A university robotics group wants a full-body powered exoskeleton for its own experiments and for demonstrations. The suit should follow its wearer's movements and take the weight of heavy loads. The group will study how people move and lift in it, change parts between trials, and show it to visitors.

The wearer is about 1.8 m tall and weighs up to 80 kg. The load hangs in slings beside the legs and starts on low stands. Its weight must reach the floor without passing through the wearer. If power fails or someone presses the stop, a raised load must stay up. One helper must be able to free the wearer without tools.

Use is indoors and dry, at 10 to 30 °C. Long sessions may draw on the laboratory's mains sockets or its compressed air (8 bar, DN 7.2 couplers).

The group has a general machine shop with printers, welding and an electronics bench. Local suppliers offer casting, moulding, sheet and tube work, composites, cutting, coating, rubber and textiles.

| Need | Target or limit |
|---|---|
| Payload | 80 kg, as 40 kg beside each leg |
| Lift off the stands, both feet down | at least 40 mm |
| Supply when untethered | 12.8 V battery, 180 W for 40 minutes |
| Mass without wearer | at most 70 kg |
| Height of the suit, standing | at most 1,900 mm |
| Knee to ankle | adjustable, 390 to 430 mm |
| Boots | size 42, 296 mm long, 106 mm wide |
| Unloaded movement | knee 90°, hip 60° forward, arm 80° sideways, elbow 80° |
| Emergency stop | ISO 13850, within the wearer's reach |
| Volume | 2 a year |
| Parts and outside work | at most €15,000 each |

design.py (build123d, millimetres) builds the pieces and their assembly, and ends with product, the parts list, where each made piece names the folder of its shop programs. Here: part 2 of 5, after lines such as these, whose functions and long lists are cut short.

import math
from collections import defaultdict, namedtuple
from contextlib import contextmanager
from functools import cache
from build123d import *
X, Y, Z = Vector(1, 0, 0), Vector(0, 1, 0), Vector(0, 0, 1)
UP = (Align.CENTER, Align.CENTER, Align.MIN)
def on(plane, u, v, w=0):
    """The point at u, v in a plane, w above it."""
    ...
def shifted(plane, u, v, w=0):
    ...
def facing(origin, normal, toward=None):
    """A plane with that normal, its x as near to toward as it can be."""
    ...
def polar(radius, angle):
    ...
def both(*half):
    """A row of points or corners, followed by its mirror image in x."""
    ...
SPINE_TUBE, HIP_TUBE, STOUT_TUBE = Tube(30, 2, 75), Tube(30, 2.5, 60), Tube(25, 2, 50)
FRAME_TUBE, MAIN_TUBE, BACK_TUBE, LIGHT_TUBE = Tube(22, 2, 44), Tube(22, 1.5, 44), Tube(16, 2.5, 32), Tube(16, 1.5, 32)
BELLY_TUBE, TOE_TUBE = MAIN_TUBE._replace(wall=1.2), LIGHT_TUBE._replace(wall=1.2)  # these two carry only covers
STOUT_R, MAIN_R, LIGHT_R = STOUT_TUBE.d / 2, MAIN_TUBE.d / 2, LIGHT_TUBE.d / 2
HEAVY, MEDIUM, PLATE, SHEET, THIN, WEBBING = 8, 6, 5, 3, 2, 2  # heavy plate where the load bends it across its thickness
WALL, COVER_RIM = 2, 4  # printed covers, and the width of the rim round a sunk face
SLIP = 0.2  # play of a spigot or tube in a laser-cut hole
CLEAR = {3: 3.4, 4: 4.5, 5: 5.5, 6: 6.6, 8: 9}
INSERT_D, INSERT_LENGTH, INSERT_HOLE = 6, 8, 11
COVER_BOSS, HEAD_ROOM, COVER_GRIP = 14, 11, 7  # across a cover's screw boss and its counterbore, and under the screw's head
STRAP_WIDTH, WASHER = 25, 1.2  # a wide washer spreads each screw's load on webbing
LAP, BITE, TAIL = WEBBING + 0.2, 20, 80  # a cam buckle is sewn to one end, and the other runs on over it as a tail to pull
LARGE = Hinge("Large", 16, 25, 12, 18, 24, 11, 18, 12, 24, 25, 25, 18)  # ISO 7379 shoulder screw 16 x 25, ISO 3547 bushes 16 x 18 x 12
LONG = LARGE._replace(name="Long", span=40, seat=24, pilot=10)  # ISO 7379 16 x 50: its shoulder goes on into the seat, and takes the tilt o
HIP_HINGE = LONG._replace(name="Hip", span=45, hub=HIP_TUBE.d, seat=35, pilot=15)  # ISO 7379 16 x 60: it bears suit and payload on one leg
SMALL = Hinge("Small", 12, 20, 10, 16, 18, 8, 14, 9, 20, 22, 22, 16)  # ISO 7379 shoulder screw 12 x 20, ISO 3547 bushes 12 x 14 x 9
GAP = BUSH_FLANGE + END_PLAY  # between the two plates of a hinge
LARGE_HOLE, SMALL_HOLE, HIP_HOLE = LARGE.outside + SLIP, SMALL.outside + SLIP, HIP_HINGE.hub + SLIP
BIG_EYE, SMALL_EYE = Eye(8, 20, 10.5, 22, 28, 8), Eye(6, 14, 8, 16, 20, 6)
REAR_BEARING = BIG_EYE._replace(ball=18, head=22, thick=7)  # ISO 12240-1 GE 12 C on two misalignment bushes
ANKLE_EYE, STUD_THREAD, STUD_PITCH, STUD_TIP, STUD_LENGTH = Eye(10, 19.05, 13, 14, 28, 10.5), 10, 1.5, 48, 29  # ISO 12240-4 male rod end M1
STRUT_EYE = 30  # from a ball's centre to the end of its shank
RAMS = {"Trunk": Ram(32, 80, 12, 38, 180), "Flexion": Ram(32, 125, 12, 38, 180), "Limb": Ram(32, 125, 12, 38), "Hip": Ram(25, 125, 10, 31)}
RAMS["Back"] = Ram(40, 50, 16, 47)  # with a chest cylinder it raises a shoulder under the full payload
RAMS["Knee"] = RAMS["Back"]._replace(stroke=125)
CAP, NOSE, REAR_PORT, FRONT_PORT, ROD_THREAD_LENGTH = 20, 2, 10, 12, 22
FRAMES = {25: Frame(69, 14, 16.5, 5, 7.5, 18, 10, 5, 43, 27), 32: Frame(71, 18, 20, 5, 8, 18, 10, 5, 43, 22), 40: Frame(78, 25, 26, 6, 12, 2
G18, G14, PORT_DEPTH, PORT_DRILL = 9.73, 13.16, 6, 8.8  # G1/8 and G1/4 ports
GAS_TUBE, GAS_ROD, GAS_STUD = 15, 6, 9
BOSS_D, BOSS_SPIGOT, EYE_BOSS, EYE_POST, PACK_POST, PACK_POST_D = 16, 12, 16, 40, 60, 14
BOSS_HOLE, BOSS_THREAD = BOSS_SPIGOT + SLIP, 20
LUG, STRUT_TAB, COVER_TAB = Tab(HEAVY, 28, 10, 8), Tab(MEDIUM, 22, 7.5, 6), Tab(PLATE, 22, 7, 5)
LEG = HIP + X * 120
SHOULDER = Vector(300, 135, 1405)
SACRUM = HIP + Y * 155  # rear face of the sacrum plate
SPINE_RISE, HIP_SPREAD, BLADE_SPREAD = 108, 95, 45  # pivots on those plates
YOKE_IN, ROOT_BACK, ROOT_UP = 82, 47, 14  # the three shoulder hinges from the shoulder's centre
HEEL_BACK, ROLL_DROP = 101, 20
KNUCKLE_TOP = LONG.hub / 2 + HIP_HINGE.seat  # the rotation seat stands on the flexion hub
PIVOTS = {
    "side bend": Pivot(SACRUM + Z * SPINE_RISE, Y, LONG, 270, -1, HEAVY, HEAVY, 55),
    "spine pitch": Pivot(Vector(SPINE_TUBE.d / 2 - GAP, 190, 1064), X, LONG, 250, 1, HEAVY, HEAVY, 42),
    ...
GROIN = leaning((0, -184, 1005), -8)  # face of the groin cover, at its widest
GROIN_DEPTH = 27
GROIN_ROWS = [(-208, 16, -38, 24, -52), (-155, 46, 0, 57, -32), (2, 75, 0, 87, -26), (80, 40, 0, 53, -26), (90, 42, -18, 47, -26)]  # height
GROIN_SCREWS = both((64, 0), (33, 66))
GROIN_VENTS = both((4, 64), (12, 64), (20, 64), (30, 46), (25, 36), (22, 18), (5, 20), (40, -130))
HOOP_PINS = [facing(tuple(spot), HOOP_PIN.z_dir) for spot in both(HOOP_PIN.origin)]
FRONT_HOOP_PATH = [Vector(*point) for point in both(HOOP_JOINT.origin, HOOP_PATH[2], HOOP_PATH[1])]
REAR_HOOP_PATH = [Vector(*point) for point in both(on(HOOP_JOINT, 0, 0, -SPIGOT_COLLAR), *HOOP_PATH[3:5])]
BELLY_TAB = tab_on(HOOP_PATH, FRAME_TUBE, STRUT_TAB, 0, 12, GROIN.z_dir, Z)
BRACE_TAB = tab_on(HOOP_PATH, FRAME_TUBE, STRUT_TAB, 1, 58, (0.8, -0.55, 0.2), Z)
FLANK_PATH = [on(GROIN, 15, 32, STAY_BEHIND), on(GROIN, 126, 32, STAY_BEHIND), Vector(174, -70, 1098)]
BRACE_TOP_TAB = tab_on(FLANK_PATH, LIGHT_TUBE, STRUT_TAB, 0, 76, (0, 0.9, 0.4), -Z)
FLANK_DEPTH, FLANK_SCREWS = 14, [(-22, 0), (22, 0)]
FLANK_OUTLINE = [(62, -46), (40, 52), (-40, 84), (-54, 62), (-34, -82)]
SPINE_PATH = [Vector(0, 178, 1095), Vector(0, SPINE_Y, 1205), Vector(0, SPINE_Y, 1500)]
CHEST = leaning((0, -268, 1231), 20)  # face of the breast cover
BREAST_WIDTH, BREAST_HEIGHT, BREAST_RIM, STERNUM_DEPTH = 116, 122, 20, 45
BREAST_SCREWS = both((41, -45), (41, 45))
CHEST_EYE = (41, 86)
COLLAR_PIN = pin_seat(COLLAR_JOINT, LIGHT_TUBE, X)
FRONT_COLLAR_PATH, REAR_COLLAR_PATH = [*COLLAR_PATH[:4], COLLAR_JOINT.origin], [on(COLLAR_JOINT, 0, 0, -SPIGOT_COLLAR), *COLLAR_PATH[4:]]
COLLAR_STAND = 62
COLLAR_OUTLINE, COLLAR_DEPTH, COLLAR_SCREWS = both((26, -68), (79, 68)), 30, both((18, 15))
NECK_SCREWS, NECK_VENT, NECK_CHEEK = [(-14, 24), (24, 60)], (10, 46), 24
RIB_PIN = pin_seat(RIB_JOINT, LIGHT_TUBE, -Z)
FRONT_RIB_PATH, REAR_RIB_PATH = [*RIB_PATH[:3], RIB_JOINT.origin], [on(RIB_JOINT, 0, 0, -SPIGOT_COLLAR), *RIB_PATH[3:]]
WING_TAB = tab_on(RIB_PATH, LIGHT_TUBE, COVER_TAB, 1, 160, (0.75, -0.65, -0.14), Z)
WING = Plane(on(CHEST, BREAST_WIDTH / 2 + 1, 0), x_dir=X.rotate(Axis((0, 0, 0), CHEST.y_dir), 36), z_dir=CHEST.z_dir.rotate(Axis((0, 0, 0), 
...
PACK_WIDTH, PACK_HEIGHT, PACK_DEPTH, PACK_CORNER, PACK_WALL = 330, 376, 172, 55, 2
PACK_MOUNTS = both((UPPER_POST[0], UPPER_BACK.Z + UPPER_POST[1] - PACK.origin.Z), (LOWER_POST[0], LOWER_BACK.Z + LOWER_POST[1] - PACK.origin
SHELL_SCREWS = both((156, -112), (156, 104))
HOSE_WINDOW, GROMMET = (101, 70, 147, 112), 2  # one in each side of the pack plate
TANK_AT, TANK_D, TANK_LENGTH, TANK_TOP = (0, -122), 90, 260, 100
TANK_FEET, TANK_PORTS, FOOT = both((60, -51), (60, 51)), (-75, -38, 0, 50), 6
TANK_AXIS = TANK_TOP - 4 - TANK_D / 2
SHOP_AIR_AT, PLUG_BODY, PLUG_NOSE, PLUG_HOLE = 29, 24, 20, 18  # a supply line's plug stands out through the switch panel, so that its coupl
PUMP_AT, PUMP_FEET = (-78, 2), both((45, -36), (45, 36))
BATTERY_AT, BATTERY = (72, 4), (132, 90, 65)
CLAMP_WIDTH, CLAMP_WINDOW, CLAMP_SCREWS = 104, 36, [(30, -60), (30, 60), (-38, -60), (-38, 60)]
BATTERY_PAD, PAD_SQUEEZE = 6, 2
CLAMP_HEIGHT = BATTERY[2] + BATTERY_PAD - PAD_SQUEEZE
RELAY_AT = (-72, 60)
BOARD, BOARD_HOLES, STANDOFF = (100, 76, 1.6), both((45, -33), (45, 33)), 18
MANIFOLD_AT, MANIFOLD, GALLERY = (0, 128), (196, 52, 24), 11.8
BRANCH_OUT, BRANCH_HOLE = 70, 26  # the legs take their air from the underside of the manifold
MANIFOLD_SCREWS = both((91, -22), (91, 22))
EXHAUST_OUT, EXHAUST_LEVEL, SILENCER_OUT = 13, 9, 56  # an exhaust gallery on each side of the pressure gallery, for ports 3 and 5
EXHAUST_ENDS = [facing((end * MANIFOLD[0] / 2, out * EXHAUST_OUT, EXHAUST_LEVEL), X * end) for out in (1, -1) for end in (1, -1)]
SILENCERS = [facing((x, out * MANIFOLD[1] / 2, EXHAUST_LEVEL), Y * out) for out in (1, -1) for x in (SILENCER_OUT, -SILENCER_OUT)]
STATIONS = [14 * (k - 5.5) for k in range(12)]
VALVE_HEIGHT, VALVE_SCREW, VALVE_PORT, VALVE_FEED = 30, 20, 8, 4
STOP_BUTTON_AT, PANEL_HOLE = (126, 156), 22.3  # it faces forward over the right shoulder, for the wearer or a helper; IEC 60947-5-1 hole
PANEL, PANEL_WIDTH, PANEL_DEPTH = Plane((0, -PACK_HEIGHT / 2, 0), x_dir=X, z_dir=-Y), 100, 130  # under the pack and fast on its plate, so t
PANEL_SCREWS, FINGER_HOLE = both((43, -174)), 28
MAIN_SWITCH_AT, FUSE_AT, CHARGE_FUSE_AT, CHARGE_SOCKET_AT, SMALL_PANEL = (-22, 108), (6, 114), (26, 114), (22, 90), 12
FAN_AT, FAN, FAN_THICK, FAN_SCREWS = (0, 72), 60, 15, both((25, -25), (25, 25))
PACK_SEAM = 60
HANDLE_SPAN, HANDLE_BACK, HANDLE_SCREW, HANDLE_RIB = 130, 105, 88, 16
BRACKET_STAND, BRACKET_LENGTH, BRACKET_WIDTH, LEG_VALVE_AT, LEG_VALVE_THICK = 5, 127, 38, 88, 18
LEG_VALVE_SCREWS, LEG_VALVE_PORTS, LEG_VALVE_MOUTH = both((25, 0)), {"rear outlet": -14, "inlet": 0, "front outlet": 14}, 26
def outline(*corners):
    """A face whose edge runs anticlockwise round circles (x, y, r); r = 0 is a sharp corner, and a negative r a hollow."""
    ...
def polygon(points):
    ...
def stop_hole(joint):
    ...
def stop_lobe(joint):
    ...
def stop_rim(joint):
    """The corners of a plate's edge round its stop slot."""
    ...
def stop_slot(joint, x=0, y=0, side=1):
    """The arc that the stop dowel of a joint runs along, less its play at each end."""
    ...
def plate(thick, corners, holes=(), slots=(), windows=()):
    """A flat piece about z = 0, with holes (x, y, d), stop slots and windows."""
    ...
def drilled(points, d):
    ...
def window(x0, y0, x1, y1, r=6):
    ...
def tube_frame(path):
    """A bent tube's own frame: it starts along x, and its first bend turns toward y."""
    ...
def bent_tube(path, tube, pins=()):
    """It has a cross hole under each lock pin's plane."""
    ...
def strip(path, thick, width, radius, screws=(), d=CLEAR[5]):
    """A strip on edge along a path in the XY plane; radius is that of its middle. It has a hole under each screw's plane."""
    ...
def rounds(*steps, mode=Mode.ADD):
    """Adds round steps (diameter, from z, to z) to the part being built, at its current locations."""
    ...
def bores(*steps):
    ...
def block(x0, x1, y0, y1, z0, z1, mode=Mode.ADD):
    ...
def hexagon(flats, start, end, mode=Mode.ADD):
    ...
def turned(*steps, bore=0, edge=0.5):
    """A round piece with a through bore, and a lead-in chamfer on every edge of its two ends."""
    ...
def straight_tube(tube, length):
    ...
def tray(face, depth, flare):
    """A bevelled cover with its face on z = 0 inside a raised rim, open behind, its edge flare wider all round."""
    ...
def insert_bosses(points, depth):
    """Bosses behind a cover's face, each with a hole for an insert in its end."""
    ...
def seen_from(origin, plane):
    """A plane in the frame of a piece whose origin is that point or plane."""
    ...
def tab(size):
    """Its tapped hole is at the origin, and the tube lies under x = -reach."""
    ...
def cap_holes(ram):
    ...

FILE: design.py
def make_cylinder_lug():
    return tab(LUG)


def make_strut_tab():
    return tab(STRUT_TAB)


def make_cover_tab():
    return tab(COVER_TAB)


# ================================================================ Pelvis and belly
def make_front_hoop():
    return bent_tube(FRONT_HOOP_PATH, BELLY_TUBE, HOOP_PINS)


def make_rear_hoop():
    return bent_tube(REAR_HOOP_PATH, FRAME_TUBE)


def make_sacrum_plate():
    holes = drilled([*both((HIP_SPREAD, 0)), (0, SPINE_RISE)], LARGE_HOLE) + both((SACRUM_POST.X, SACRUM_POST.Y, POST_D + SLIP))
    slots = [stop_slot("side bend", 0, SPINE_RISE), *(stop_slot("hip abduction", HIP_SPREAD, 0, side) for side in (1, -1))]
    return plate(HEAVY, both((19, 26, -16), (46, -9, 11), (HIP_SPREAD, 0, 21), (100, 70, 8), (8, SPINE_RISE - 2, 20)), holes, slots)


def make_belly_plate():
    bolt = GROIN.to_local_coords(BELLY_TAB.origin)
    holes = drilled(GROIN_SCREWS, CLEAR[5]) + drilled(both((bolt.X, bolt.Y)), CLEAR[6])
    return plate(SHEET, both((bolt.X, bolt.Y, 12), (64, 0, 10), (33, 66, 10)), holes, windows=[both((22, -66, 8), (38, -46, 8), (47, -6, 8), (42, 16, 8)), both((34, 46, 6), (16, 60, 6))])


def make_flank_stay():
    return bent_tube(FLANK_PATH, LIGHT_TUBE)


def make_flank_plate():
    return plate(SHEET, [(x, y, 12) for x, y in FLANK_SCREWS], drilled(FLANK_SCREWS, CLEAR[5]))


BRACE_LENGTH = round((on(BRACE_TAB, 0, 0, SMALL_EYE.width / 2) - on(BRACE_TOP_TAB, 0, 0, SMALL_EYE.width / 2)).length) - 2 * (STRUT_EYE - GAS_STUD)


def make_brace_rod():
    return turned((6, -BRACE_LENGTH, 0))


def make_groin_cover():
    def section(v, face, front, rim, back):
        return polygon([(-face, v, front), (face, v, front), (rim, v, back), (-rim, v, back)])

    hollow = [(v, face - WALL, front - WALL, rim - WALL, back - 1) for v, face, front, rim, back in GROIN_ROWS]
    with BuildPart() as room:
        loft([section(*row) for row in hollow], ruled=True)
        block(-100, 100, GROIN_ROWS[0][0] + WALL, GROIN_ROWS[-2][0], -60, 0, Mode.INTERSECT)
    with BuildPart() as cover:
        loft([section(*row) for row in GROIN_ROWS], ruled=True)
        add(room.part, mode=Mode.SUBTRACT)
        with Locations(*GROIN_SCREWS):
            rounds((12, -GROIN_DEPTH, -1), (19, -WALL - 1, -1))
            bores((CLEAR[5], -GROIN_DEPTH, 0), (16, -1, 0))
        with Locations(*GROIN_VENTS):
            bores((3, -2 * WALL, 0))
    return cover.part


def make_left_flank_cover():
    with BuildPart() as cover:
        add(tray(polygon(FLANK_OUTLINE), FLANK_DEPTH - 2, 5))
        insert_bosses(FLANK_SCREWS, FLANK_DEPTH)
    return cover.part


def make_belt():
    return strip(BELT_PATH, WEBBING, BELT_WIDTH, 50, [facing(spot, Y) for spot in both(BELT_TAB.origin - BELT.origin)])


# ================================================================ Spine and torso
def make_lumbar_plate():
    return plate(HEAVY, [stop_lobe("side bend"), (18, 12, 10), (8, 72, 12), (-14, 12, 10)], [(0, 0, LARGE_HOLE), stop_hole("side bend"), (1, -32, 16)])


def make_lumbar_rib():
    """Stands on the hub behind the lumbar plate, and carries the spine's pitching moment into it."""
    foot = LARGE.outside / 2
    return plate(HEAVY, [(0, foot, 0), (14, foot, 0), (10, 36, 4), (3, 74, 0), (0, 74, 0)])


def make_lumbar_cheek():
    back = SACRUM.Y + GAP - PIVOTS["spine pitch"].at.Y
    return plate(HEAVY, [(0, 0, 19), *stop_rim("spine pitch")[::2], (12, -50, -10), (back, -40, 0), (back, 14, 0)], [(0, 0, LARGE_HOLE)], [stop_slot("spine pitch")])


def make_spine_plate():
    return plate(HEAVY, [(0, 0, 19), (-23, 58, 15), (-62, -8, -40), stop_lobe("spine pitch")], [(0, 0, LARGE_HOLE), stop_hole("spine pitch")])


def make_spine_tube():
    return bent_tube(SPINE_PATH, SPINE_TUBE)


def make_vertebra():
    return plate(THIN, [(62, -16, 6), (0, 0, 21), (-62, -16, 6)], [(0, 0, SPINE_TUBE.d + SLIP), *drilled(both((31, -7)), 18), *drilled(both((49, -13)), 10)])


def make_upper_back_plate():
    holes = drilled(both((BLADE_SPREAD, 0)), LARGE_HOLE) + drilled(both(UPPER_POST), BOSS_HOLE) + drilled(both((44, -33)), 22)
    return plate(HEAVY, both((14, -48, -12), (50, -51, 16), (68, 25, 11), (*UPPER_POST, 11), (12, 46, -14)), holes, [stop_slot("shoulder lift", BLADE_SPREAD, 0, side) for side in (1, -1)])


def make_lower_back_plate():
    corners = both((*BACK_EYE, 12), (72, -34, -24), (*LOWER_POST, 11), (102, -2, 6))
    return plate(HEAVY, corners, drilled(both(BACK_EYE, LOWER_POST), BOSS_HOLE) + drilled(both((30, -14)), 14))


def make_sternum_plate():
    holes = drilled(BREAST_SCREWS, 5) + drilled(both(CHEST_EYE), BOSS_HOLE)
    return plate(PLATE, both((41, -45, 9), (*CHEST_EYE, 13)), holes, windows=[window(22, -12, 44, 36), window(-44, -12, -22, 36), window(-32, -48, 32, -30), window(-7, -12, 7, 72), window(-22, 78, 22, 92)])


def make_left_front_collar():
    return bent_tube(FRONT_COLLAR_PATH, LIGHT_TUBE, [COLLAR_PIN])


def make_rear_collar():
    return bent_tube(REAR_COLLAR_PATH, BACK_TUBE)


def make_left_front_rib():
    return bent_tube(FRONT_RIB_PATH, LIGHT_TUBE, [RIB_PIN])


def make_left_rear_rib():
    return bent_tube(REAR_RIB_PATH, BACK_TUBE)


def make_collar_plate():
    return plate(SHEET, both((42, 6, 4), (52, 24, 4)), drilled(COLLAR_SCREWS, CLEAR[5]))


def make_neck_post():
    """Sits astride the collar tube, and carries the neck cover."""
    saddle = LIGHT_R + SLIP / 2
    corners = [(-16, 0, 0), (-saddle, -1, 0), (0, 0, -saddle), (saddle, -1, 0), (18, 0, 0), (27, 58, 6), (22, 116, 4), (12, 116, 4), (2, 60, -6), (*NECK_SCREWS[0], 7)]
    return plate(PLATE, corners, drilled(NECK_SCREWS, 5), windows=[[(1, 27, 5), (15, 27, 5), (16, 45, 5)]])


def make_back_board():
    holes = drilled(both(*(tuple(BACK_BOARD.to_local_coords(screw.origin))[:2] for screw in STRAP_SCREWS)), CLEAR[5])
    return plate(SHEET, both((120, -24, 8), (120, 24, 8)), holes, windows=[window(11, -22, 98, 22), window(-98, -22, -11, 22)])


def make_back_pad():
    return plate(BACK_PAD, both((45, -85, 25), (40, 70, 25)))


def make_shoulder_strap():
    return strip(SHOULDER_STRAP, WEBBING, SHOULDER_WEBBING, 35, [seen_from(STRAP, STRAP_SCREWS[1])])


def make_shoulder_buckle_strap():
    return strip(SHOULDER_BUCKLE_STRAP, WEBBING, SHOULDER_WEBBING, 35, [seen_from(STRAP, STRAP_SCREWS[0])])


def make_breast_cover():
    x, y, corner = BREAST_WIDTH / 2, BREAST_HEIGHT / 2, 8
    with BuildPart() as cover:
        with BuildSketch(Plane.YZ):
            Polygon((-y - 10, -BREAST_RIM), (y + 3, -BREAST_RIM), (y, 0), (-y, 0), align=None)
        extrude(amount=x, both=True)
        with BuildSketch(Plane.YZ):
            Polygon((-y - 10 + WALL, -BREAST_RIM), (y - 2 * WALL, -BREAST_RIM), (y - 2 * WALL, -WALL), (-y + 2, -WALL), align=None)
        extrude(amount=x - WALL, both=True, mode=Mode.SUBTRACT)
        with BuildSketch():
            with Locations(*both((x, y + 3))):
                RegularPolygon(corner, 4)
        extrude(amount=-BREAST_RIM, mode=Mode.SUBTRACT)
        with BuildSketch(Plane.XY.offset(-BREAST_RIM)):  # the tongue between the chest cylinders' eyes
            add(outline(*both((22, y, 0), (6, y + 32, 6))))
            with Locations((0, y + 20)):
                Circle(2, mode=Mode.SUBTRACT)
        extrude(amount=WALL + 1)
        rounds((104, -WALL - 2, -1))
        bores((100, -2, 0))  # recess for the badge
        with Locations(*BREAST_SCREWS):
            rounds((COVER_BOSS, WING_FOOT - STERNUM_DEPTH, -1))
            bores((CLEAR[5], -STERNUM_DEPTH, 0))
    return cover.part


def make_left_chest_wing():
    low, knee, outer, top = WING_FACE[:4]
    a, b, c, d, e = WING_RIM
    facets = [WING_FACE, (low, a, b), (low, b, knee), (knee, b, c), (knee, c, outer), (outer, c, d), (outer, d, top), (top, d, e)]
    edge = BREAST_WIDTH / 2 + 1
    with BuildPart() as wing:
        for facet in facets:
            extrude(polygon(facet), amount=WALL + 1, dir=-Z)
        with Locations(seen_from(WING, CHEST)):  # its foot lies under the breast cover's bosses
            block(edge + 2, edge + 2 + WALL, -54, 46, -STERNUM_DEPTH, -4.5)
            block(30, edge + 2 + WALL, -54, 54, -STERNUM_DEPTH, WING_FOOT - STERNUM_DEPTH)
            with Locations(*BREAST_SCREWS[:2]):
                bores((CLEAR[5], -STERNUM_DEPTH, WING_FOOT - STERNUM_DEPTH))
        with Locations(seen_from(WING, WING_TAB)):
            rounds((COVER_BOSS + 2, 0, WING_BOSS + 1))
            bores((CLEAR[5], 0, WING_BOSS), (HEAD_ROOM, WING_BOSS, WING_BOSS + 20))
    return wing.part


def make_collar_cover():
    with BuildPart() as cover:
        add(tray(polygon(COLLAR_OUTLINE), COLLAR_DEPTH, 9))
        insert_bosses(COLLAR_SCREWS, COLLAR_STAND - LIGHT_R - SHEET)
    return cover.part


def make_left_neck_cover():
    with BuildPart() as cover:
        with BuildSketch():
            Polygon((-32, 22), (-18, 6), (14, 18), (48, 46), (29, 82), align=None)  # the two tips leave 136 for the neck
        extrude(amount=COVER_GRIP)
        chamfer(cover.edges().group_by(Axis.Z)[-1], 3)
        with BuildSketch():  # a cheek runs back beside the neck, and one over the shoulder
            Polygon((-32, 22), (-30, 20), (5, 55), (3, 57), align=None)
            Polygon((45, 45), (48, 46), (37, 67), (34, 66), align=None)
        extrude(amount=-NECK_CHEEK)
        with Locations(*NECK_SCREWS):
            Hole(CLEAR[5] / 2)
        with Locations(NECK_VENT):
            Hole(3 / 2)
    return cover.part


# ================================================================ Arm
def make_blade_plate():
    edge = SHOULDER.X - YOKE_IN - GAP - PLATE - BLADE_SPREAD
    corners = [stop_lobe("shoulder lift"), (80, -88, -42), (edge, -92, 0), (edge, -26, 0), (122, 4, 12), (0, 0, 19)]
    holes = [(0, 0, LARGE_HOLE), stop_hole("shoulder lift"), (*BLADE_EYE, BOSS_HOLE), (72, -23, 22)]
    outer_window = [(102, -23, 10), (130, -41, 13)]  # it runs from the clavicle toward the cheek, and leaves the plate wide where the arm bends it
    return plate(HEAVY, corners, holes, windows=[[(0, -30, 7), (16, -46, 6), (38, -41, 6), (22, -31, 6)], outer_window])


def make_blade_cheek():
    return plate(PLATE, [stop_lobe("shoulder flexion"), (31, -25, 4), (31, 37, 4), (-8, 10, 15)], [(0, 0, LARGE_HOLE), stop_hole("shoulder flexion")])


def make_left_clavicle():
    return bent_tube(CLAVICLE_PATH, STOUT_TUBE)


def make_clavicle_disc():
    return plate(SHEET, [(0, 0, STOUT_R - STOUT_TUBE.wall / 2)])  # it closes the tube's root, and keeps it round where the blade plate holds it


def make_yoke_lever():
    corners = [*stop_rim("shoulder flexion"), (ROOT_BACK + GAP, -30, 0), (ROOT_BACK + GAP, 26, 0), (50, 68, -36), (*FLEXION_EYE, 14)]
    return plate(HEAVY, corners, [(0, 0, LARGE_HOLE), (*FLEXION_EYE, BOSS_HOLE), (30, -8, 20)], [stop_slot("shoulder flexion")], [[(-15, 27, 7), (16, 26, 6), (-17, 55, 6)]])


def make_yoke_plate():
    corners = [(0, 0, 20), (-YOKE_IN, 26, 0), (-YOKE_IN, -30, 0), (*ABDUCTION_EYE, 13), stop_lobe("shoulder abduction")]
    return plate(PLATE, corners, [(0, 0, LARGE_HOLE), stop_hole("shoulder abduction"), (*ABDUCTION_EYE, BOSS_HOLE), (-49, -6, 32)])


def make_root_plate():
    return plate(PLATE, [(8, -82, 8), (16, 18, 9), (-18, 18, 9), (-2, -2, 30)], [(0, 0, LARGE_HOLE)], [stop_slot("shoulder abduction")])


def make_root_shelf():
    return plate(HEAVY, [(-5, -4, 13), stop_lobe("shoulder rotation"), (5, -4, 13), *both((19, ROOT_BACK - PLATE, 0))], [(0, 0, LARGE_HOLE), stop_hole("shoulder rotation"), (0, 27, 14)])


def make_arm_disc():
    return plate(HEAVY, [(0, 0, 18.5), (-10, -10, 20), (1, -12, 22)], [(0, 0, LARGE_HOLE)], [stop_slot("shoulder rotation")])


def make_arm_stay():
    return straight_tube(LIGHT_TUBE, (STAY_PATH[1] - STAY_PATH[0]).length)


def make_upper_arm_tube():
    return straight_tube(MAIN_TUBE, UPPER_ARM_TUBE)


def make_elbow_anchor():
    return plate(PLATE, [(*ELBOW_TOP_EYE, 12), (3, -47, 5), (3, -17, 5)], [(*ELBOW_TOP_EYE, BOSS_HOLE)])


def make_arm_pad_plate():
    return plate(SHEET, [(0, 22, 9), (0, -22, 9), (52, -12, 4), (52, 12, 4)], [*drilled(ARM_PAD_SCREWS, CLEAR[5]), (17, 0, 28)])


def make_arm_pad():
    with BuildPart() as pad:
        extrude(outline(*both((14, -32, 22), (18, 30, 22))), amount=ARM_PAD_THICK, dir=Z)
        fillet(pad.edges().group_by(Axis.Z)[-1], 8)
        with Locations(*ARM_PAD_SCREWS):
            bores((INSERT_D, 0, INSERT_HOLE))
        with Locations(*ARM_PAD_VENTS):
            Hole(3 / 2)
        for x0, x1 in ((-31, -8), (8, 31)):  # pockets in its back
            extrude(outline(*window(x0, -42, x1, 42, 10)), amount=ARM_PAD_THICK - 4, dir=Z, mode=Mode.SUBTRACT)
    return pad.part


def make_elbow_plate():
    return plate(HEAVY, [(0, 0, 18), (0, 66, 7), (-38, 58, -24), stop_lobe("elbow")], [(0, 0, LARGE_HOLE), stop_hole("elbow")])


def make_forearm_plate():
    return plate(PLATE, [*stop_rim("elbow")[:2], (-62, -58, -34), (*ELBOW_EYE, 12), (0, 0, 19)], [(0, 0, LARGE_HOLE), (*ELBOW_EYE, BOSS_HOLE)], [stop_slot("elbow")])


def make_forearm_tube():
    with BuildPart() as tube:
        add(bent_tube(FOREARM_PATH, MAIN_TUBE))
        with Locations(*[seen_from(tube_frame(FOREARM_PATH), shifted(BEAM, 0, along)) for along in BEAM_SCREWS]):
            bores((CLEAR[5], -MAIN_TUBE.d, MAIN_TUBE.d))
    return tube.part


def make_hook():
    return strip(HOOK_PATH, HOOK_WIDTH, HOOK_THICK, 14)


def make_left_forearm_shell():
    with BuildPart() as shell:
        for along, middle, width, depth in SHELL_ROWS:
            with BuildSketch(Plane((0, along, middle), x_dir=X, z_dir=-Y)):
                RectangleRounded(width, depth, 11)
        loft(ruled=True)
        with BuildSketch(Plane((19, 0, 0), x_dir=Y, z_dir=X.rotate(Axis.Y, -25))):  # the fin that guards the wrist
            Polygon(*SHELL_FIN, align=None)
        extrude(amount=5)
        with BuildSketch(FOREARM_PAD):
            SlotOverall(66, 32)
        extrude(amount=-9)
        for along, middle, width, depth in SHELL_ROWS:  # the channel for the tube, open underneath
            with BuildSketch(Plane((0, along, middle - WALL - 10), x_dir=X, z_dir=-Y)):
                RectangleRounded(width - 2 * WALL, depth + 20, 8)
        loft(ruled=True, mode=Mode.SUBTRACT)
        with Locations(*[(0, along) for along in BEAM_SCREWS]):
            rounds((COVER_BOSS + 2, MAIN_R - 2, BEAM_SEAT + 1))
            bores((CLEAR[5], 0, BEAM_SEAT + 10))
        with Locations((0, BEAM_SCREWS[2])):  # the grip's two bolts stand proud, and the third is sunk
            bores((HEAD_ROOM, BEAM_SEAT, BEAM_SEAT + 10))
        with Locations(Plane.ZX):
            bores((MAIN_TUBE.d, 20, 220))
        with Locations(seen_from(BEAM, shifted(hinge_plane("elbow"), *ELBOW_EYE))):
            bores((BOSS_D + 8, 0, 20))
        with BuildSketch():  # a slot and a hole between the bolts and the tip
            with Locations((0, 30)):
                SlotOverall(16, 5, rotation=90)
            with Locations((0, 12)):
                Circle(2)
        extrude(amount=BEAM_SEAT + 2, mode=Mode.SUBTRACT)
    return shell.part


def make_grip():
    with BuildPart() as grip:
        for drop, along, width, length in GRIP_ROWS:
            with BuildSketch(Plane((0, along, drop))):
                RectangleRounded(width, length, 11)
        loft(ruled=True)
        for drop, along, width, length in GRIP_ROWS[2:]:  # hollow, and open at the butt
            with BuildSketch(Plane((0, along, drop))):
                RectangleRounded(width - 6, length - 8, 8)
        loft(ruled=True, mode=Mode.SUBTRACT)
        block(-12, 12, 41, 90, GRIP_ROWS[0][0], -6)
        with Locations(Plane.ZX):
            bores((MAIN_TUBE.d, 0, 120))
        with Locations(*[(0, along) for along in BEAM_SCREWS[:2]]):
            bores((INSERT_D, GRIP_INSERT - INSERT_HOLE, GRIP_INSERT), (INSERT_D + 2, GRIP_INSERT, 0))
        with Locations(BUTTON):
            rounds((BUTTON_D + 8, -12, 0))
            bores((BUTTON_D + 0.1, -BUTTON_LENGTH - 4, 0), (7, -70, 0))
        with Locations(STICK):
            rounds((BUTTON_D + 8, -12, 0))
            bores((BUTTON_D + 0.1, -STICK_LENGTH - 4, 0))
        with Locations(GRIP_LEAD):
            bores((6, -20, 20))
        with Locations(GRIP_RECESS):
            bores((12, -1.5, 5), (4, -10, 0))
    return grip.part


# ================================================================ Leg
def make_hip_plate():
    x, y, _ = ABDUCTION_POST
    return plate(HEAVY, [stop_lobe("hip abduction"), (0, 0, 21), (26, 0, 6), (x, y, 10.5), (-2, 44, -22)], [(0, 0, HIP_HOLE), stop_hole("hip abduction"), (x, y, POST_D + SLIP)])


def make_hip_spring():
    wire, outer = HIP_SPRING["wire"], HIP_SPRING["outer"]
    hook = (outer - wire) / 2
    with BuildPart() as spring:
        rounds((outer, hook + 5, SPRING_LENGTH - hook - 5))
        Hole(outer / 2 - wire)
        with Locations(*[Plane((0, 0, z), z_dir=Y) for z in (hook, SPRING_LENGTH - hook)]):
            Torus(hook, wire / 2)
        block(-outer, outer, -outer, outer, 0, SPRING_LENGTH, Mode.INTERSECT)
    return spring.part


def make_left_hip_tube():
    with BuildPart() as tube:
        add(bent_tube(HIP_TUBE_PATH, HIP_TUBE))
        with Locations(*[seen_from(tube_frame(HIP_TUBE_PATH), notch) for notch in HIP_NOTCHES]):
            bores((HIP_HINGE.hub, -HIP_TUBE.d, HIP_TUBE.d))
    return tube.part


def make_hip_shelf():
    """Sits astride the front of the rotation hub, and leaves its back to the hip tube."""
    saddle = HIP_HINGE.hub / 2
    return plate(HEAVY, [stop_lobe("hip rotation"), (22, -1, 0), (saddle, -1, 0), (0, 0, -saddle), (-saddle, -1, 0), (-22, -1, 0)], [stop_hole("hip rotation")])


def make_knuckle_top():
    inner = -HEAVY - HIP_HINGE.outside / 2
    return plate(HEAVY, [(0, 0, 19), (inner, 19, 0), (inner, -37, 0), (9, -25, 12)], [(0, 0, LARGE_HOLE)], [stop_slot("hip rotation")])


def make_knuckle_plate():
    top = KNUCKLE_TOP - HEAVY
    return plate(HEAVY, [(0, 0, 19), (20, top, 0), (-46, top, 0), (*HIP_EYE, 13)], [(0, 0, LARGE_HOLE), stop_hole("hip flexion"), (*HIP_EYE, BOSS_HOLE)])


def make_thigh_plate():
    """It reaches down over the thigh tube and the cross tube, so that the two leave it together."""
    corners = [*stop_rim("hip flexion")[:2], (CROSS_AHEAD, -71, 5), (*KNEE_TOP_EYE, 13), (0, 0, 20)]
    return plate(HEAVY, corners, [(0, 0, LARGE_HOLE), (*KNEE_TOP_EYE, BOSS_HOLE), (19, -47, 22)], [stop_slot("hip flexion")])


def make_thigh_tube():
    with BuildPart() as tube:
        add(straight_tube(FRAME_TUBE, THIGH_TUBE))
        with Locations(Plane((0, 0, -THIGH_TOP), z_dir=X)):
            Hole(LONG.outside / 2)
    return tube.part


def make_left_cross_tube():
    return bent_tube(CROSS_PATH, STOUT_TUBE)


def make_outer_knee_plate():
    return plate(HEAVY, [(0, 0, 17), (0, 60, 8), (-42, 38, -24), stop_lobe("knee")], [(0, 0, SMALL_HOLE), stop_hole("knee")])


def make_inner_knee_plate():
    return plate(PLATE, [(0, 0, 16), (-36, 34, 11)], [(0, 0, SMALL_HOLE)])


def make_outer_shank_plate():
    first, _, last = stop_rim("knee")
    corners = [first, (*KNEE_BUMPER, 10), last, (-36, -40, -22), (-2, -70, 9), (*KNEE_EYE, 13), (52, 8, -30)]
    holes = [(0, 0, SMALL_HOLE), (*KNEE_EYE, BOSS_HOLE), (*KNEE_BUMPER, STOP_POST + SLIP), (19, -44, 26)]
    return plate(HEAVY, corners, holes, [stop_slot("knee")])


def make_inner_shank_plate():
    return plate(PLATE, [(0, 0, 16), (0, -68, 7)], [(0, 0, SMALL_HOLE)])


def make_encoder_cap():
    """Slips over the knee's hub, and holds the encoder over the magnet on the pivot screw."""
    with BuildPart() as cap:
        add(turned((SMALL.outside + 6, CAP_FOOT, CAP_FLOOR + 2.5), edge=1))
        with Locations(CAP_SCREW):
            rounds((INSERT_D + 5, -12, 0))
            bores((INSERT_D, -14, 0))
        bores((SMALL.outside + 0.4, CAP_FOOT, CAP_FLOOR))
        block(-2, 2, -20, 20, CAP_FLOOR - SENSOR_THICK, CAP_FLOOR, Mode.SUBTRACT)  # for the lead, on either leg
    return cap.part

def make_shank_tube():
    with BuildPart() as tube:
        add(straight_tube(LIGHT_TUBE, SHANK_TUBE))
        with Locations(*[Plane((0, 0, drop - SHANK_TOP), z_dir=X) for drop in SHANK_HOLES]):
            Hole(CLEAR[6] / 2)
            bores((SLEEVE_HOLE, 0, STRUT_BAR))
    return tube.part


def make_ankle_strut():
    """Square bar that slides over the shank tube, with the ankle's ball eye screwed into its foot."""
    with BuildPart() as strut:
        Box(STRUT_BAR, STRUT_BAR, STRUT_LENGTH, align=UP)
        bores((STRUT_DRILL, 0, STRUT_BORE), (STUD_THREAD, STRUT_LENGTH + STRUT_FOOT - STUD_TIP - 4, STRUT_LENGTH))
        with Locations((0, 0, STRUT_BORE)):  # the drill's point
            Cone(STRUT_DRILL / 2, 0.1, 0.3 * STRUT_DRILL, align=UP, mode=Mode.SUBTRACT)
        with Locations(*[Plane((0, 0, drop), z_dir=X) for drop in STRUT_HOLES]):
            Hole(CLEAR[6] / 2)
            bores((SLEEVE_HOLE, 0, STRUT_BAR))
        with Locations(*[Plane((0, 0, drop), z_dir=Y) for drop in STRUT_FRONT_HOLES]):
            Hole(CLEAR[4] / 2)
    return strut.part


def make_shin_hoop():
    with BuildPart() as hoop:
        add(strip(SHIN_HOOP, SHEET, HOOP_WIDTH, 2.5 * SHEET, strap_screws(CALF_STRAP)))
        with Locations(*[shifted(SHIN, u, 0) for u, _ in SHIN_SCREWS[:2]]):
            bores((CLEAR[5], -SHEET, SHEET))
    return hoop.part


def make_shin_pad():
    return plate(SHIN_PAD_THICK, window(-22, -45, 22, 45, 12))


def make_left_shin_guard():
    """Its flange lies between the hoops and the shin cover; above them it bows out, and rises to a fin beside the thigh."""
    inner = [(u, w - WALL - 1) for u, w in GUARD_ARC]
    level = Plane((0, GUARD_SHELF, 0), x_dir=X, z_dir=-Y)
    with BuildPart() as guard:
        with BuildSketch(level):
            with BuildLine():
                ThreePointArc(*GUARD_ARC)
                ThreePointArc(*inner)
                Line(GUARD_ARC[0], inner[0])
                Line(GUARD_ARC[2], inner[2])
            make_face()
        extrude(amount=-280)
        extrude(outline(*GUARD_OUTLINE), amount=40, both=True, mode=Mode.INTERSECT)
        with BuildSketch(level):
            with BuildLine():
                ThreePointArc((-64, 9), (0, 25), (64, 9))
                Polyline((64, 9), (64, SHEET / 2), (-64, SHEET / 2), (-64, 9))
            make_face()
        extrude(amount=-WALL - 1)
        block(-56, 56, SHIN_HOOPS[1] - 15, GUARD_SHELF, SHEET / 2, SHEET / 2 + WALL)
        with Locations(*SHIN_SCREWS):
            bores((CLEAR[5], 0, 10))
        with Locations((-60, 14), (-18, 18), (0, 36), (18, 18)):  # vents
            bores((4, 0, 40))
    return guard.part


def make_shin_cover():
    with BuildSketch() as shield:
        with BuildLine():
            Polyline(*SHIN_OUTLINE)
            ThreePointArc(SHIN_OUTLINE[-1], SHIN_TIP, SHIN_OUTLINE[0])
        make_face()
    with BuildPart() as cover:
        add(tray(shield.face(), SHIN_DEPTH, 11))
        insert_bosses(SHIN_SCREWS, SHIN_DEPTH)
    return cover.part


def make_left_thigh_cuff():
    (top, wide), (bottom, narrow) = CUFF_TOP, CUFF_BOTTOM
    tabs = [seen_from(LEG, tab_face) for tab_face in CUFF_TABS]
    with BuildPart() as cuff:
        with Locations((CUFF_CENTRE, 0, bottom)):
            Cone(narrow + CUFF_WALL, wide + CUFF_WALL, top - bottom + 1, rotation=(0, 0, 90), align=UP)
        extrude(Plane.XZ.offset(27) * outline(*CUFF_OUTLINE), amount=120, dir=-Y, mode=Mode.INTERSECT)
        with Locations(seen_from(LEG, CUFF_STRAP)):  # flat ears for the strap
            block(-CUFF_EAR, CUFF_EAR, -44, -27, -14, 13)
            with Locations(*strap_screws(THIGH_STRAP)):
                bores((INSERT_D, -WEBBING - 16, 0))
        with Locations(*tabs):
            rounds((COVER_BOSS + 4, 0, 30))
        with Locations((CUFF_CENTRE, 0, bottom)):
            Cone(narrow, wide, top - bottom + 1, rotation=(0, 0, 90), align=UP, mode=Mode.SUBTRACT)
        with Locations(*tabs):
            bores((CLEAR[5], 0, COVER_GRIP), (HEAD_ROOM, COVER_GRIP, 40))
        with Locations(seen_from(LEG, CUFF_SENSOR)):
            rounds((SENSOR_D + 2, -3.5, 0))
        with Locations(*[shifted(Plane.XZ, *vent) for vent in CUFF_VENTS]):
            bores((4, 0, 120))
    return cuff.part


def strap_path(strap, tail):
    """From a screw at the side round to the buckle: the half with the tail, or the half that the buckle is sewn to."""
    out, crown = strap.out + WEBBING / 2, strap.crown + (LAP if tail else 0)
    return [(out, strap.screw - 10), (out, crown), (-TAIL if tail else -BITE, crown)]


def strap_screws(strap):
    return [facing((out * (strap.out + WEBBING), strap.screw, 0), X * out) for out in (1, -1)]


def leg_strap(strap, tail):
    return strip(strap_path(strap, tail), WEBBING, STRAP_WIDTH, strap.radius, strap_screws(strap)[:1])


def make_thigh_strap():
    return leg_strap(THIGH_STRAP, tail=True)


def make_thigh_buckle_strap():
    return leg_strap(THIGH_STRAP, tail=False)


def make_calf_strap():
    return leg_strap(CALF_STRAP, tail=True)


def make_calf_buckle_strap():
    return leg_strap(CALF_STRAP, tail=False)


def make_boot_strap():
    return leg_strap(BOOT_STRAP, tail=True)


def make_boot_buckle_strap():
    return leg_strap(BOOT_STRAP, tail=False)


def make_stirrup_arm():
    corners = [(0, 0, 13), (48, -54, -40), (HEEL_BACK + GAP, -26, 0), (HEEL_BACK + GAP, 9, 0), (64, 36, -25), (*ANKLE_STOPS[0], 11), (-5, 49, -33), (*ANKLE_STOPS[1], 11), (-25, 35, 32)]  # its horn bows forward, clear of the rolling boot
    return plate(MEDIUM, corners, [(0, 0, BOSS_HOLE), (HEEL_EYE, 0, 6), *drilled(ANKLE_STOPS, STOP_POST + SLIP), (22, 0, 14), (82, -5, 14)])


def make_stirrup_plate():
    side = both((STIRRUP_OUT - 3.5, -4, 3), (STIRRUP_OUT - 3.5, 27, 3))
    return plate(HEAVY, [(0, 0, 19), *side[:2], stop_lobe("ankle roll"), *side[2:]], [(0, 0, LARGE_HOLE), stop_hole("ankle roll")])


def make_heel_plate():
    foot = SOLE + ROLL_DROP
    corners = both((RAIL_OUT, foot, 0), (RAIL_OUT, foot + RAIL_HEEL, 0), (60, 4, -27), (5, 22, 11))
    return plate(HEAVY, corners, [(0, 0, LARGE_HOLE)], [stop_slot("ankle roll")], [window(-20, foot + 6, 20, foot + 22)])


def make_sole_plate():
    side = RAIL_OUT + PLATE
    windows = [window(*box) for box in (*TOE_WINDOWS, (-56, -88, 56, 6), *HEEL_WINDOWS)]
    return plate(SOLE_SHEET, both((22, -194, 30), (side - 8, ARCH_AHEAD - 9, 8), (side - 4, HEEL_BACK - 2, 4)), windows=windows)


def make_sole_rail():
    """It deepens toward the heel, where the leg's load comes in."""
    tip = ARCH_AHEAD - 11
    corners = [(tip, 0, 0), (HEEL_BACK, 0, 0), (HEEL_BACK, RAIL_HEEL, 0), (HEEL_BACK - 15, RAIL_HEEL, 0), (10, RAIL_HEIGHT, 0), (tip + 5, RAIL_HEIGHT - 5, 5)]
    return plate(PLATE, corners, [(y, BLOCK_RISE, 5) for y in (*BLOCKS, INSTEP_SCREW)])


def make_toe_arch():
    return bent_tube(ARCH_PATH, TOE_TUBE)


def make_toe_tread():
    return plate(TREAD, both((14, -182, 40), (48, -96, 8)), windows=[window(*box) for box in TOE_WINDOWS])


def make_heel_tread():
    return plate(TREAD, both((46, 14, 8), (34, 78, 20)), windows=[window(*box) for box in HEEL_WINDOWS])


def make_tread_block():
    return plate(BLOCK_THICK, [(0, 0, BLOCK_D / 2)], [(0, 0, CLEAR[5])])


def make_toe_cover():
    with BuildPart() as cover:
        for inset, mode in ((0, Mode.ADD), (WALL, Mode.SUBTRACT)):
            for k, (along, half, height) in enumerate(TOE_ROWS):
                with BuildSketch(Plane((0, along + (inset if k in (0, len(TOE_ROWS) - 1) else 0), 0), x_dir=-Z, z_dir=-Y)):
                    Ellipse(height - inset, half - inset)
            loft(mode=mode)
        block(-100, 100, -70, 70, -70, 1, Mode.SUBTRACT)
        with Locations((0, 87)):  # room for the instep
            bores((96, 0, 70))
        with Locations(*TOE_VENTS):
            bores((3, 0, 70))
        for tab_face, height in zip(TOE_TABS, (COVER_GRIP + 0.5, COVER_GRIP + 0.5, 22)):
            with Locations(seen_from(TOE, tab_face)):
                rounds((COVER_BOSS + 2, 0, height))
                bores((CLEAR[5], 0, COVER_GRIP), (HEAD_ROOM, COVER_GRIP, 40))
    return cover.part


# ================================================================ Back pack
def around(centre, points):
    return [(centre[0] + x, centre[1] + y) for x, y in points]


def make_pack_plate():
    x, y = PACK_WIDTH / 2, PACK_HEIGHT / 2
    tapped = around(TANK_AT, TANK_FEET) + around(PUMP_AT, PUMP_FEET) + around(BATTERY_AT, CLAMP_SCREWS) + around(MANIFOLD_AT, MANIFOLD_SCREWS) + around(FAN_AT, FAN_SCREWS) + [RELAY_AT, *PANEL_SCREWS]
    pairs = [HOSE_WINDOW, (68, -150, 149, -78), (52, 72, 92, 100), (70, -178, 94, -158)]
    boxes = [(-52, -164, 52, -78), (-154, -26, -10, 30), (2, -32, 122, 38), (130, -32, 155, 60), (-52, 108, 52, 178), (60, 157, 104, 178), (-126, 157, -60, 177)]
    boxes += [(-154, -70, -68, -42), (-52, -70, 24, -42), (44, -64, 92, -40), (112, -70, 155, -40), (-154, 46, -84, 62), (-60, 44, -36, 64), (42, 46, 94, 64), (-152, 120, -102, 148), (99, 118, 154, 138)]
    windows = [window(*box) for box in (*boxes, *pairs, *((-x1, y0, -x0, y1) for x0, y0, x1, y1 in pairs))] + [[(*FAN_AT, FAN / 2 - 2)]]
    holes = drilled(tapped, 4) + drilled(PACK_MOUNTS, CLEAR[8]) + drilled(SHELL_SCREWS, CLEAR[5]) + drilled(both((BRANCH_OUT, MANIFOLD_AT[1])), BRANCH_HOLE) + [(*STOP_BUTTON_AT, PANEL_HOLE)]
    return plate(PACK_PLATE, window(-x, -y, x, y, PACK_CORNER), holes, windows=windows)


def make_pack_shell():
    def box(inset):
        with BuildPart() as solid:
            with BuildSketch():
                RectangleRounded(PACK_WIDTH - 2 * inset, PACK_HEIGHT - 2 * inset, PACK_CORNER - inset)
            extrude(amount=PACK_DEPTH - inset)
            fillet(solid.edges().group_by(Axis.Z)[-1], 40 - inset)
        return solid.part

    top = PACK_HEIGHT / 2
    with BuildPart() as rib:  # carries the handle's load into both side walls
        add(box(1))
        block(-PACK_WIDTH / 2, PACK_WIDTH / 2, top - HANDLE_RIB, top, HANDLE_BACK - HANDLE_RIB / 2, HANDLE_BACK + HANDLE_RIB / 2, Mode.INTERSECT)
    with BuildPart() as shell:
        add(box(0))
        with BuildSketch(Plane.XY.offset(PACK_SEAM)):  # the seam's bead
            RectangleRounded(PACK_WIDTH + 2, PACK_HEIGHT + 2, PACK_CORNER + 1)
        extrude(amount=WALL)
        add(box(PACK_WALL), mode=Mode.SUBTRACT)
        with Locations(*SHELL_SCREWS):
            rounds((COVER_BOSS + 2, 0, 20))
            bores((INSERT_D, 0, INSERT_HOLE))
        add(rib.part)
        with Locations(*[facing(spot, Y) for spot in both((HANDLE_SCREW, top, HANDLE_BACK))]):
            bores((CLEAR[5], -HANDLE_RIB, 0))
        notch = PANEL_WIDTH / 2 + 0.5
        block(-notch, notch, -top - 1, PACK_WALL - top, 0, PANEL_DEPTH + 0.5, Mode.SUBTRACT)
        with BuildSketch(Plane.XY.offset(PACK_DEPTH)):
            with Locations((PUMP_AT[0] + 8, PUMP_AT[1] - 40)):
                with GridLocations(0, 12, 1, 11):
                    SlotOverall(90, 5)  # the fan's air leaves past the compressor and its pipe
        extrude(amount=-PACK_WALL, mode=Mode.SUBTRACT)
    return shell.part


HANDLE_PATH = both((HANDLE_SPAN / 2 + 35, WEBBING / 2), (HANDLE_SPAN / 2, WEBBING / 2), (HANDLE_SPAN / 2 - 25, 30))


def make_pack_handle():
    return strip(HANDLE_PATH, WEBBING, 25, 20, [facing(spot, Y) for spot in both((HANDLE_SCREW, WEBBING, 0))])


CLAMP_PATH = both((BATTERY[1] / 2 + 22, SHEET / 2), (BATTERY[1] / 2 + 2, SHEET / 2), (BATTERY[1] / 2 + 2, CLAMP_HEIGHT + SHEET / 2))
CLAMP_FRAME = Plane((0, 0, 0), x_dir=Y, z_dir=X)  # a bent strip's own frame, seen from the pack plate


def make_battery_clamp():
    """A bridge over the battery that also carries the circuit boards."""
    with BuildPart() as clamp:
        add(strip(CLAMP_PATH, SHEET, CLAMP_WIDTH, 2 * SHEET))
        with Locations(seen_from(CLAMP_FRAME, Plane.XY)):
            with Locations(*CLAMP_SCREWS):
                bores((CLEAR[4], 0, SHEET))
            with Locations(*BOARD_HOLES):
                bores((3, CLAMP_HEIGHT, CLAMP_HEIGHT + SHEET))
        with Locations(*[Plane((0, CLAMP_HEIGHT / 2, end * CLAMP_WIDTH / 4), z_dir=X) for end in (1, -1)]):
            Hole(CLAMP_WINDOW / 2)
    return clamp.part


PANEL_PATH = [(PANEL.origin.Y + 24, SHEET / 2), (PANEL.origin.Y + SHEET / 2, SHEET / 2), (PANEL.origin.Y + SHEET / 2, PANEL_DEPTH)]


def make_switch_panel():
    with BuildPart() as panel:
        add(strip(PANEL_PATH, SHEET, PANEL_WIDTH, 2 * SHEET))
        with Locations(seen_from(CLAMP_FRAME, Plane.XY)):
            with Locations(*PANEL_SCREWS):
                bores((CLEAR[4], 0, SHEET))
        for at, d in ((MAIN_SWITCH_AT, PANEL_HOLE), ((0, TANK_AXIS), FINGER_HOLE), ((SHOP_AIR_AT, TANK_AXIS), PLUG_HOLE), *((at, SMALL_PANEL + 0.3) for at in (FUSE_AT, CHARGE_FUSE_AT, CHARGE_SOCKET_AT))):
            with Locations(seen_from(CLAMP_FRAME, shifted(PANEL, *at))):
                bores((d, -SHEET, 0))
    return panel.part


def make_battery_pad():
    return plate(BATTERY_PAD, window(-38, -36, 38, 36))


def make_manifold():
    length, width, height = MANIFOLD
    with BuildPart() as manifold:
        Box(length, width, height, align=UP)
        with Locations(Plane((0, 0, height / 2), z_dir=X)):
            bores((GALLERY, -length / 2, length / 2), (G14, length / 2 - 12, length / 2), (G14, -length / 2, 12 - length / 2))
        with Locations(*[(x, 0) for x in STATIONS]):
            bores((VALVE_FEED, height / 2, height))
            with Locations((0, EXHAUST_OUT), (0, -EXHAUST_OUT)):
                bores((VALVE_FEED, EXHAUST_LEVEL, height))
            with Locations((0, VALVE_SCREW), (0, -VALVE_SCREW)):
                bores((3, height - 8, height))
        with Locations(*EXHAUST_ENDS):
            bores((PORT_DRILL, -length / 2, 0), (G18, -PORT_DEPTH - 4, 0))
        with Locations(*SILENCERS):
            bores((PORT_DRILL, EXHAUST_OUT - width / 2, 0), (G18, -PORT_DEPTH - 1, 0))
        with Locations(*both((BRANCH_OUT, 0))):
            bores((PORT_DRILL, 0, height / 2), (G18, 0, PORT_DEPTH + 1))
        with Locations(*MANIFOLD_SCREWS):
            bores((CLEAR[4], 0, height))
    return manifold.part


def valve_seat(ram):
    """The face that a leg valve stands on, in its bracket's frame."""
    return Plane((ram.outside / 2 + BRACKET_STAND + SHEET / 2, -LEG_VALVE_AT, 0), x_dir=Y, z_dir=X)


def bracket_path(ram):
    out = ram.outside / 2 + BRACKET_STAND
    return [(-FRAMES[ram.bore].square / 2 - 8, SHEET / 2), (out, SHEET / 2), (out, -BRACKET_LENGTH)]


def valve_bracket(ram):
    size = FRAMES[ram.bore]
    with BuildPart() as bracket:
        add(strip(bracket_path(ram), SHEET, BRACKET_WIDTH, 2 * SHEET))
        with Locations(Plane((0, 0, 0), x_dir=X, z_dir=Y)):
            bores((size.nose + SLIP, 0, SHEET))
            with Locations(*cap_holes(ram)[::2]):
                bores((CLEAR[size.screw], 0, SHEET))
        with Locations(*[shifted(valve_seat(ram), *screw_at) for screw_at in LEG_VALVE_SCREWS]):
            bores((3, -SHEET, 0))
    return bracket.part


def make_valve_bracket():
    return valve_bracket(RAMS["Hip"])


def make_knee_valve_bracket():
    return valve_bracket(RAMS["Knee"])


def circuit_board():
    with BuildPart() as board:
        Box(*BOARD, align=UP)
        with Locations(*BOARD_HOLES):
            Hole(3.2 / 2)
    return board.part


def make_controller_board():
    return circuit_board()


def make_driver_board():
    return circuit_board()


# ================================================================ Right-hand pieces
def make_right_front_collar():
    return mirror(make_left_front_collar(), Plane.XY)


def make_right_front_rib():
    return mirror(make_left_front_rib(), Plane.XY)


def make_right_rear_rib():
    return mirror(make_left_rear_rib(), Plane.XY)


def make_right_clavicle():
    return mirror(make_left_clavicle(), Plane.XY)


def make_right_hip_tube():
    return mirror(make_left_hip_tube(), Plane.XY)


def make_right_cross_tube():
    return mirror(make_left_cross_tube(), Plane.XY)


def make_right_flank_cover():
    return mirror(make_left_flank_cover(), Plane.XZ)


def make_right_chest_wing():
    return mirror(make_left_chest_wing(), Plane.XZ)


def make_right_neck_cover():
    return mirror(make_left_neck_cover(), Plane.XZ)


def make_right_forearm_shell():
    return mirror(make_left_forearm_shell(), Plane.XZ)


def make_right_shin_guard():
    return mirror(make_left_shin_guard(), Plane.XZ)


def make_right_thigh_cuff():
    return mirror(make_left_thigh_cuff(), Plane.XZ)


# ================================================================ Bought: cylinders, springs and eyes
def barrel_end(ram):
    return FRAMES[ram.bore].eye + FRAMES[ram.bore].body + ram.stroke


def rod_shoulder(ram):
    return barrel_end(ram) + FRAMES[ram.bore].neck


def closed_length(ram):
    """From eye to eye, drawn in."""
    return rod_shoulder(ram) + FRAMES[ram.bore].jam_nut + FRAMES[ram.bore].rod_end


def barrel_ports(ram):
    return [Plane((*polar(ram.outside / 2, angle), z), x_dir=Z, z_dir=polar(1, angle)) for angle, z in ((ram.clock, FRAMES[ram.bore].eye + REAR_PORT), (0, barrel_end(ram) - FRONT_PORT))]


def barrel(ram):
    """Along z from the centre of its rear eye; the front port faces +x."""
    end, size = barrel_end(ram), FRAMES[ram.bore]
    with BuildPart() as body:
        rounds((ram.outside, size.eye, size.eye + CAP), (ram.outside, end - CAP, end))
        chamfer(body.edges().filter_by(GeomType.CIRCLE), 1)
        rounds((ram.outside - 2.5, size.eye + CAP, end - CAP), (size.nose, size.eye - NOSE, end + NOSE))
        bores((ram.bore, size.eye + CAP, end - CAP), (ram.rod + 0.1, end - CAP, end + NOSE))
        with Locations(*cap_holes(ram)):
            bores((size.screw, size.eye, size.eye + size.screw_depth), (size.screw, end - size.screw_depth, end))
        with Locations(*barrel_ports(ram)):
            bores((G18, -PORT_DEPTH - 1, 0))
    return body.part


def piston_rod(ram):
    """Drawn fully in, in the barrel's frame."""
    piston, neck, size = barrel_end(ram) - CAP - ram.stroke, rod_shoulder(ram), FRAMES[ram.bore]
    return turned((ram.bore - 0.1, size.eye + CAP, piston), (ram.rod, piston, neck), (size.thread, neck, neck + ROD_THREAD_LENGTH))


def eye(size, shank, reach, flats):
    """The ball's centre is the origin, its bolt runs along x, and the shank points to +z."""
    with BuildPart() as body:
        with Locations(Plane.YZ):
            rounds((size.head, -size.thick / 2, size.thick / 2))
        chamfer(body.edges().filter_by(GeomType.CIRCLE), 1)
        rounds((size.thick - 0.5, size.ball / 2, size.head / 2 + 2), (shank, size.head / 2 + 2, reach))
        hexagon(flats, reach - 5, reach)
        Sphere(size.ball / 2 + 0.03, rotation=(0, 90, 0), mode=Mode.SUBTRACT)
    return body.part


def ball(size):
    with BuildPart() as piece:
        Sphere(size.ball / 2)
        Cylinder(size.neck / 2, size.width)
        Cylinder(size.ball, size.width, mode=Mode.INTERSECT)
        Hole(size.bore / 2)
    return piece.part


def rod_end(front):
    with BuildPart() as end:
        add(eye(BIG_EYE, front.thread + 5, front.rod_end, front.thread + 7))
        bores((front.thread, front.rod_end - 20, front.rod_end))
    return end.part


def make_rod_end():
    return rod_end(FRAMES[32])


def make_back_rod_end():
    return rod_end(FRAMES[40])


def make_stud_eye():
    """The ball's centre is the origin, its bolt runs along y, and the stud points to -z."""
    size, r = ANKLE_EYE, STUD_THREAD / 2
    root = -(size.ball + size.head) / 4
    with BuildPart() as end:
        with Locations(Plane.XZ):
            Cylinder(size.head / 2, size.thick)
        fillet(end.edges().filter_by(GeomType.CIRCLE), 0.15 * size.thick)
        with BuildSketch(Plane.XZ):
            add(polygon([(0, -STUD_TIP), (r - 0.7 * STUD_PITCH, -STUD_TIP), (r, STUD_PITCH - STUD_TIP), (r, STUD_LENGTH - STUD_TIP), (1.12 * r, -size.head / 2 - STUD_PITCH), (1.16 * r, root), (0, root)]))
        revolve()
        with Locations(Plane.XZ.offset(size.thick / 2), Plane.XZ.offset(-size.thick / 2)):
            Cylinder(0.35 * size.ball + 0.15 * size.head, 0.1 * size.thick, mode=Mode.SUBTRACT)
        Sphere(size.ball / 2 + 0.03, mode=Mode.SUBTRACT)
    return end.part


def make_rear_bearing():
    with BuildPart() as ring:
        with Locations(Plane.YZ):
            rounds((REAR_BEARING.head, -REAR_BEARING.thick / 2, REAR_BEARING.thick / 2))
        chamfer(ring.edges().filter_by(GeomType.CIRCLE), 0.4)
        Sphere(REAR_BEARING.ball / 2 + 0.03, rotation=(0, 90, 0), mode=Mode.SUBTRACT)
    return ring.part


def make_strut_eye():
    with BuildPart() as end:
        add(eye(SMALL_EYE, 10, STRUT_EYE, 11))
        bores((GAS_ROD, STRUT_EYE - 12, STRUT_EYE))
    return end.part


def make_rod_end_ball():
    return ball(BIG_EYE)


def make_back_rod_end_ball():
    return ball(BIG_EYE)


def make_stud_eye_ball():
    with BuildPart() as piece:
        Sphere(ANKLE_EYE.ball / 2)
        Box(ANKLE_EYE.ball, ANKLE_EYE.width, ANKLE_EYE.ball, mode=Mode.INTERSECT)
        with Locations(Plane.XZ):
            Hole(ANKLE_EYE.bore / 2)
    return piece.part


def make_rear_bearing_ball():
    return ball(REAR_BEARING)


def make_strut_eye_ball():
    return ball(SMALL_EYE)


def gas_tube(gas):
    """Along z from the centre of its eye."""
    end = STRUT_EYE + gas.tube
    with BuildPart() as tube:
        rounds((GAS_TUBE, STRUT_EYE, end))
        fillet(tube.edges().filter_by(GeomType.CIRCLE), 1.5)
        rounds((GAS_ROD, STRUT_EYE - GAS_STUD, STRUT_EYE))
        bores((GAS_TUBE - 2, end - gas.stroke - 11, end - 6), (GAS_ROD + 0.1, end - 6, end))
    return tube.part
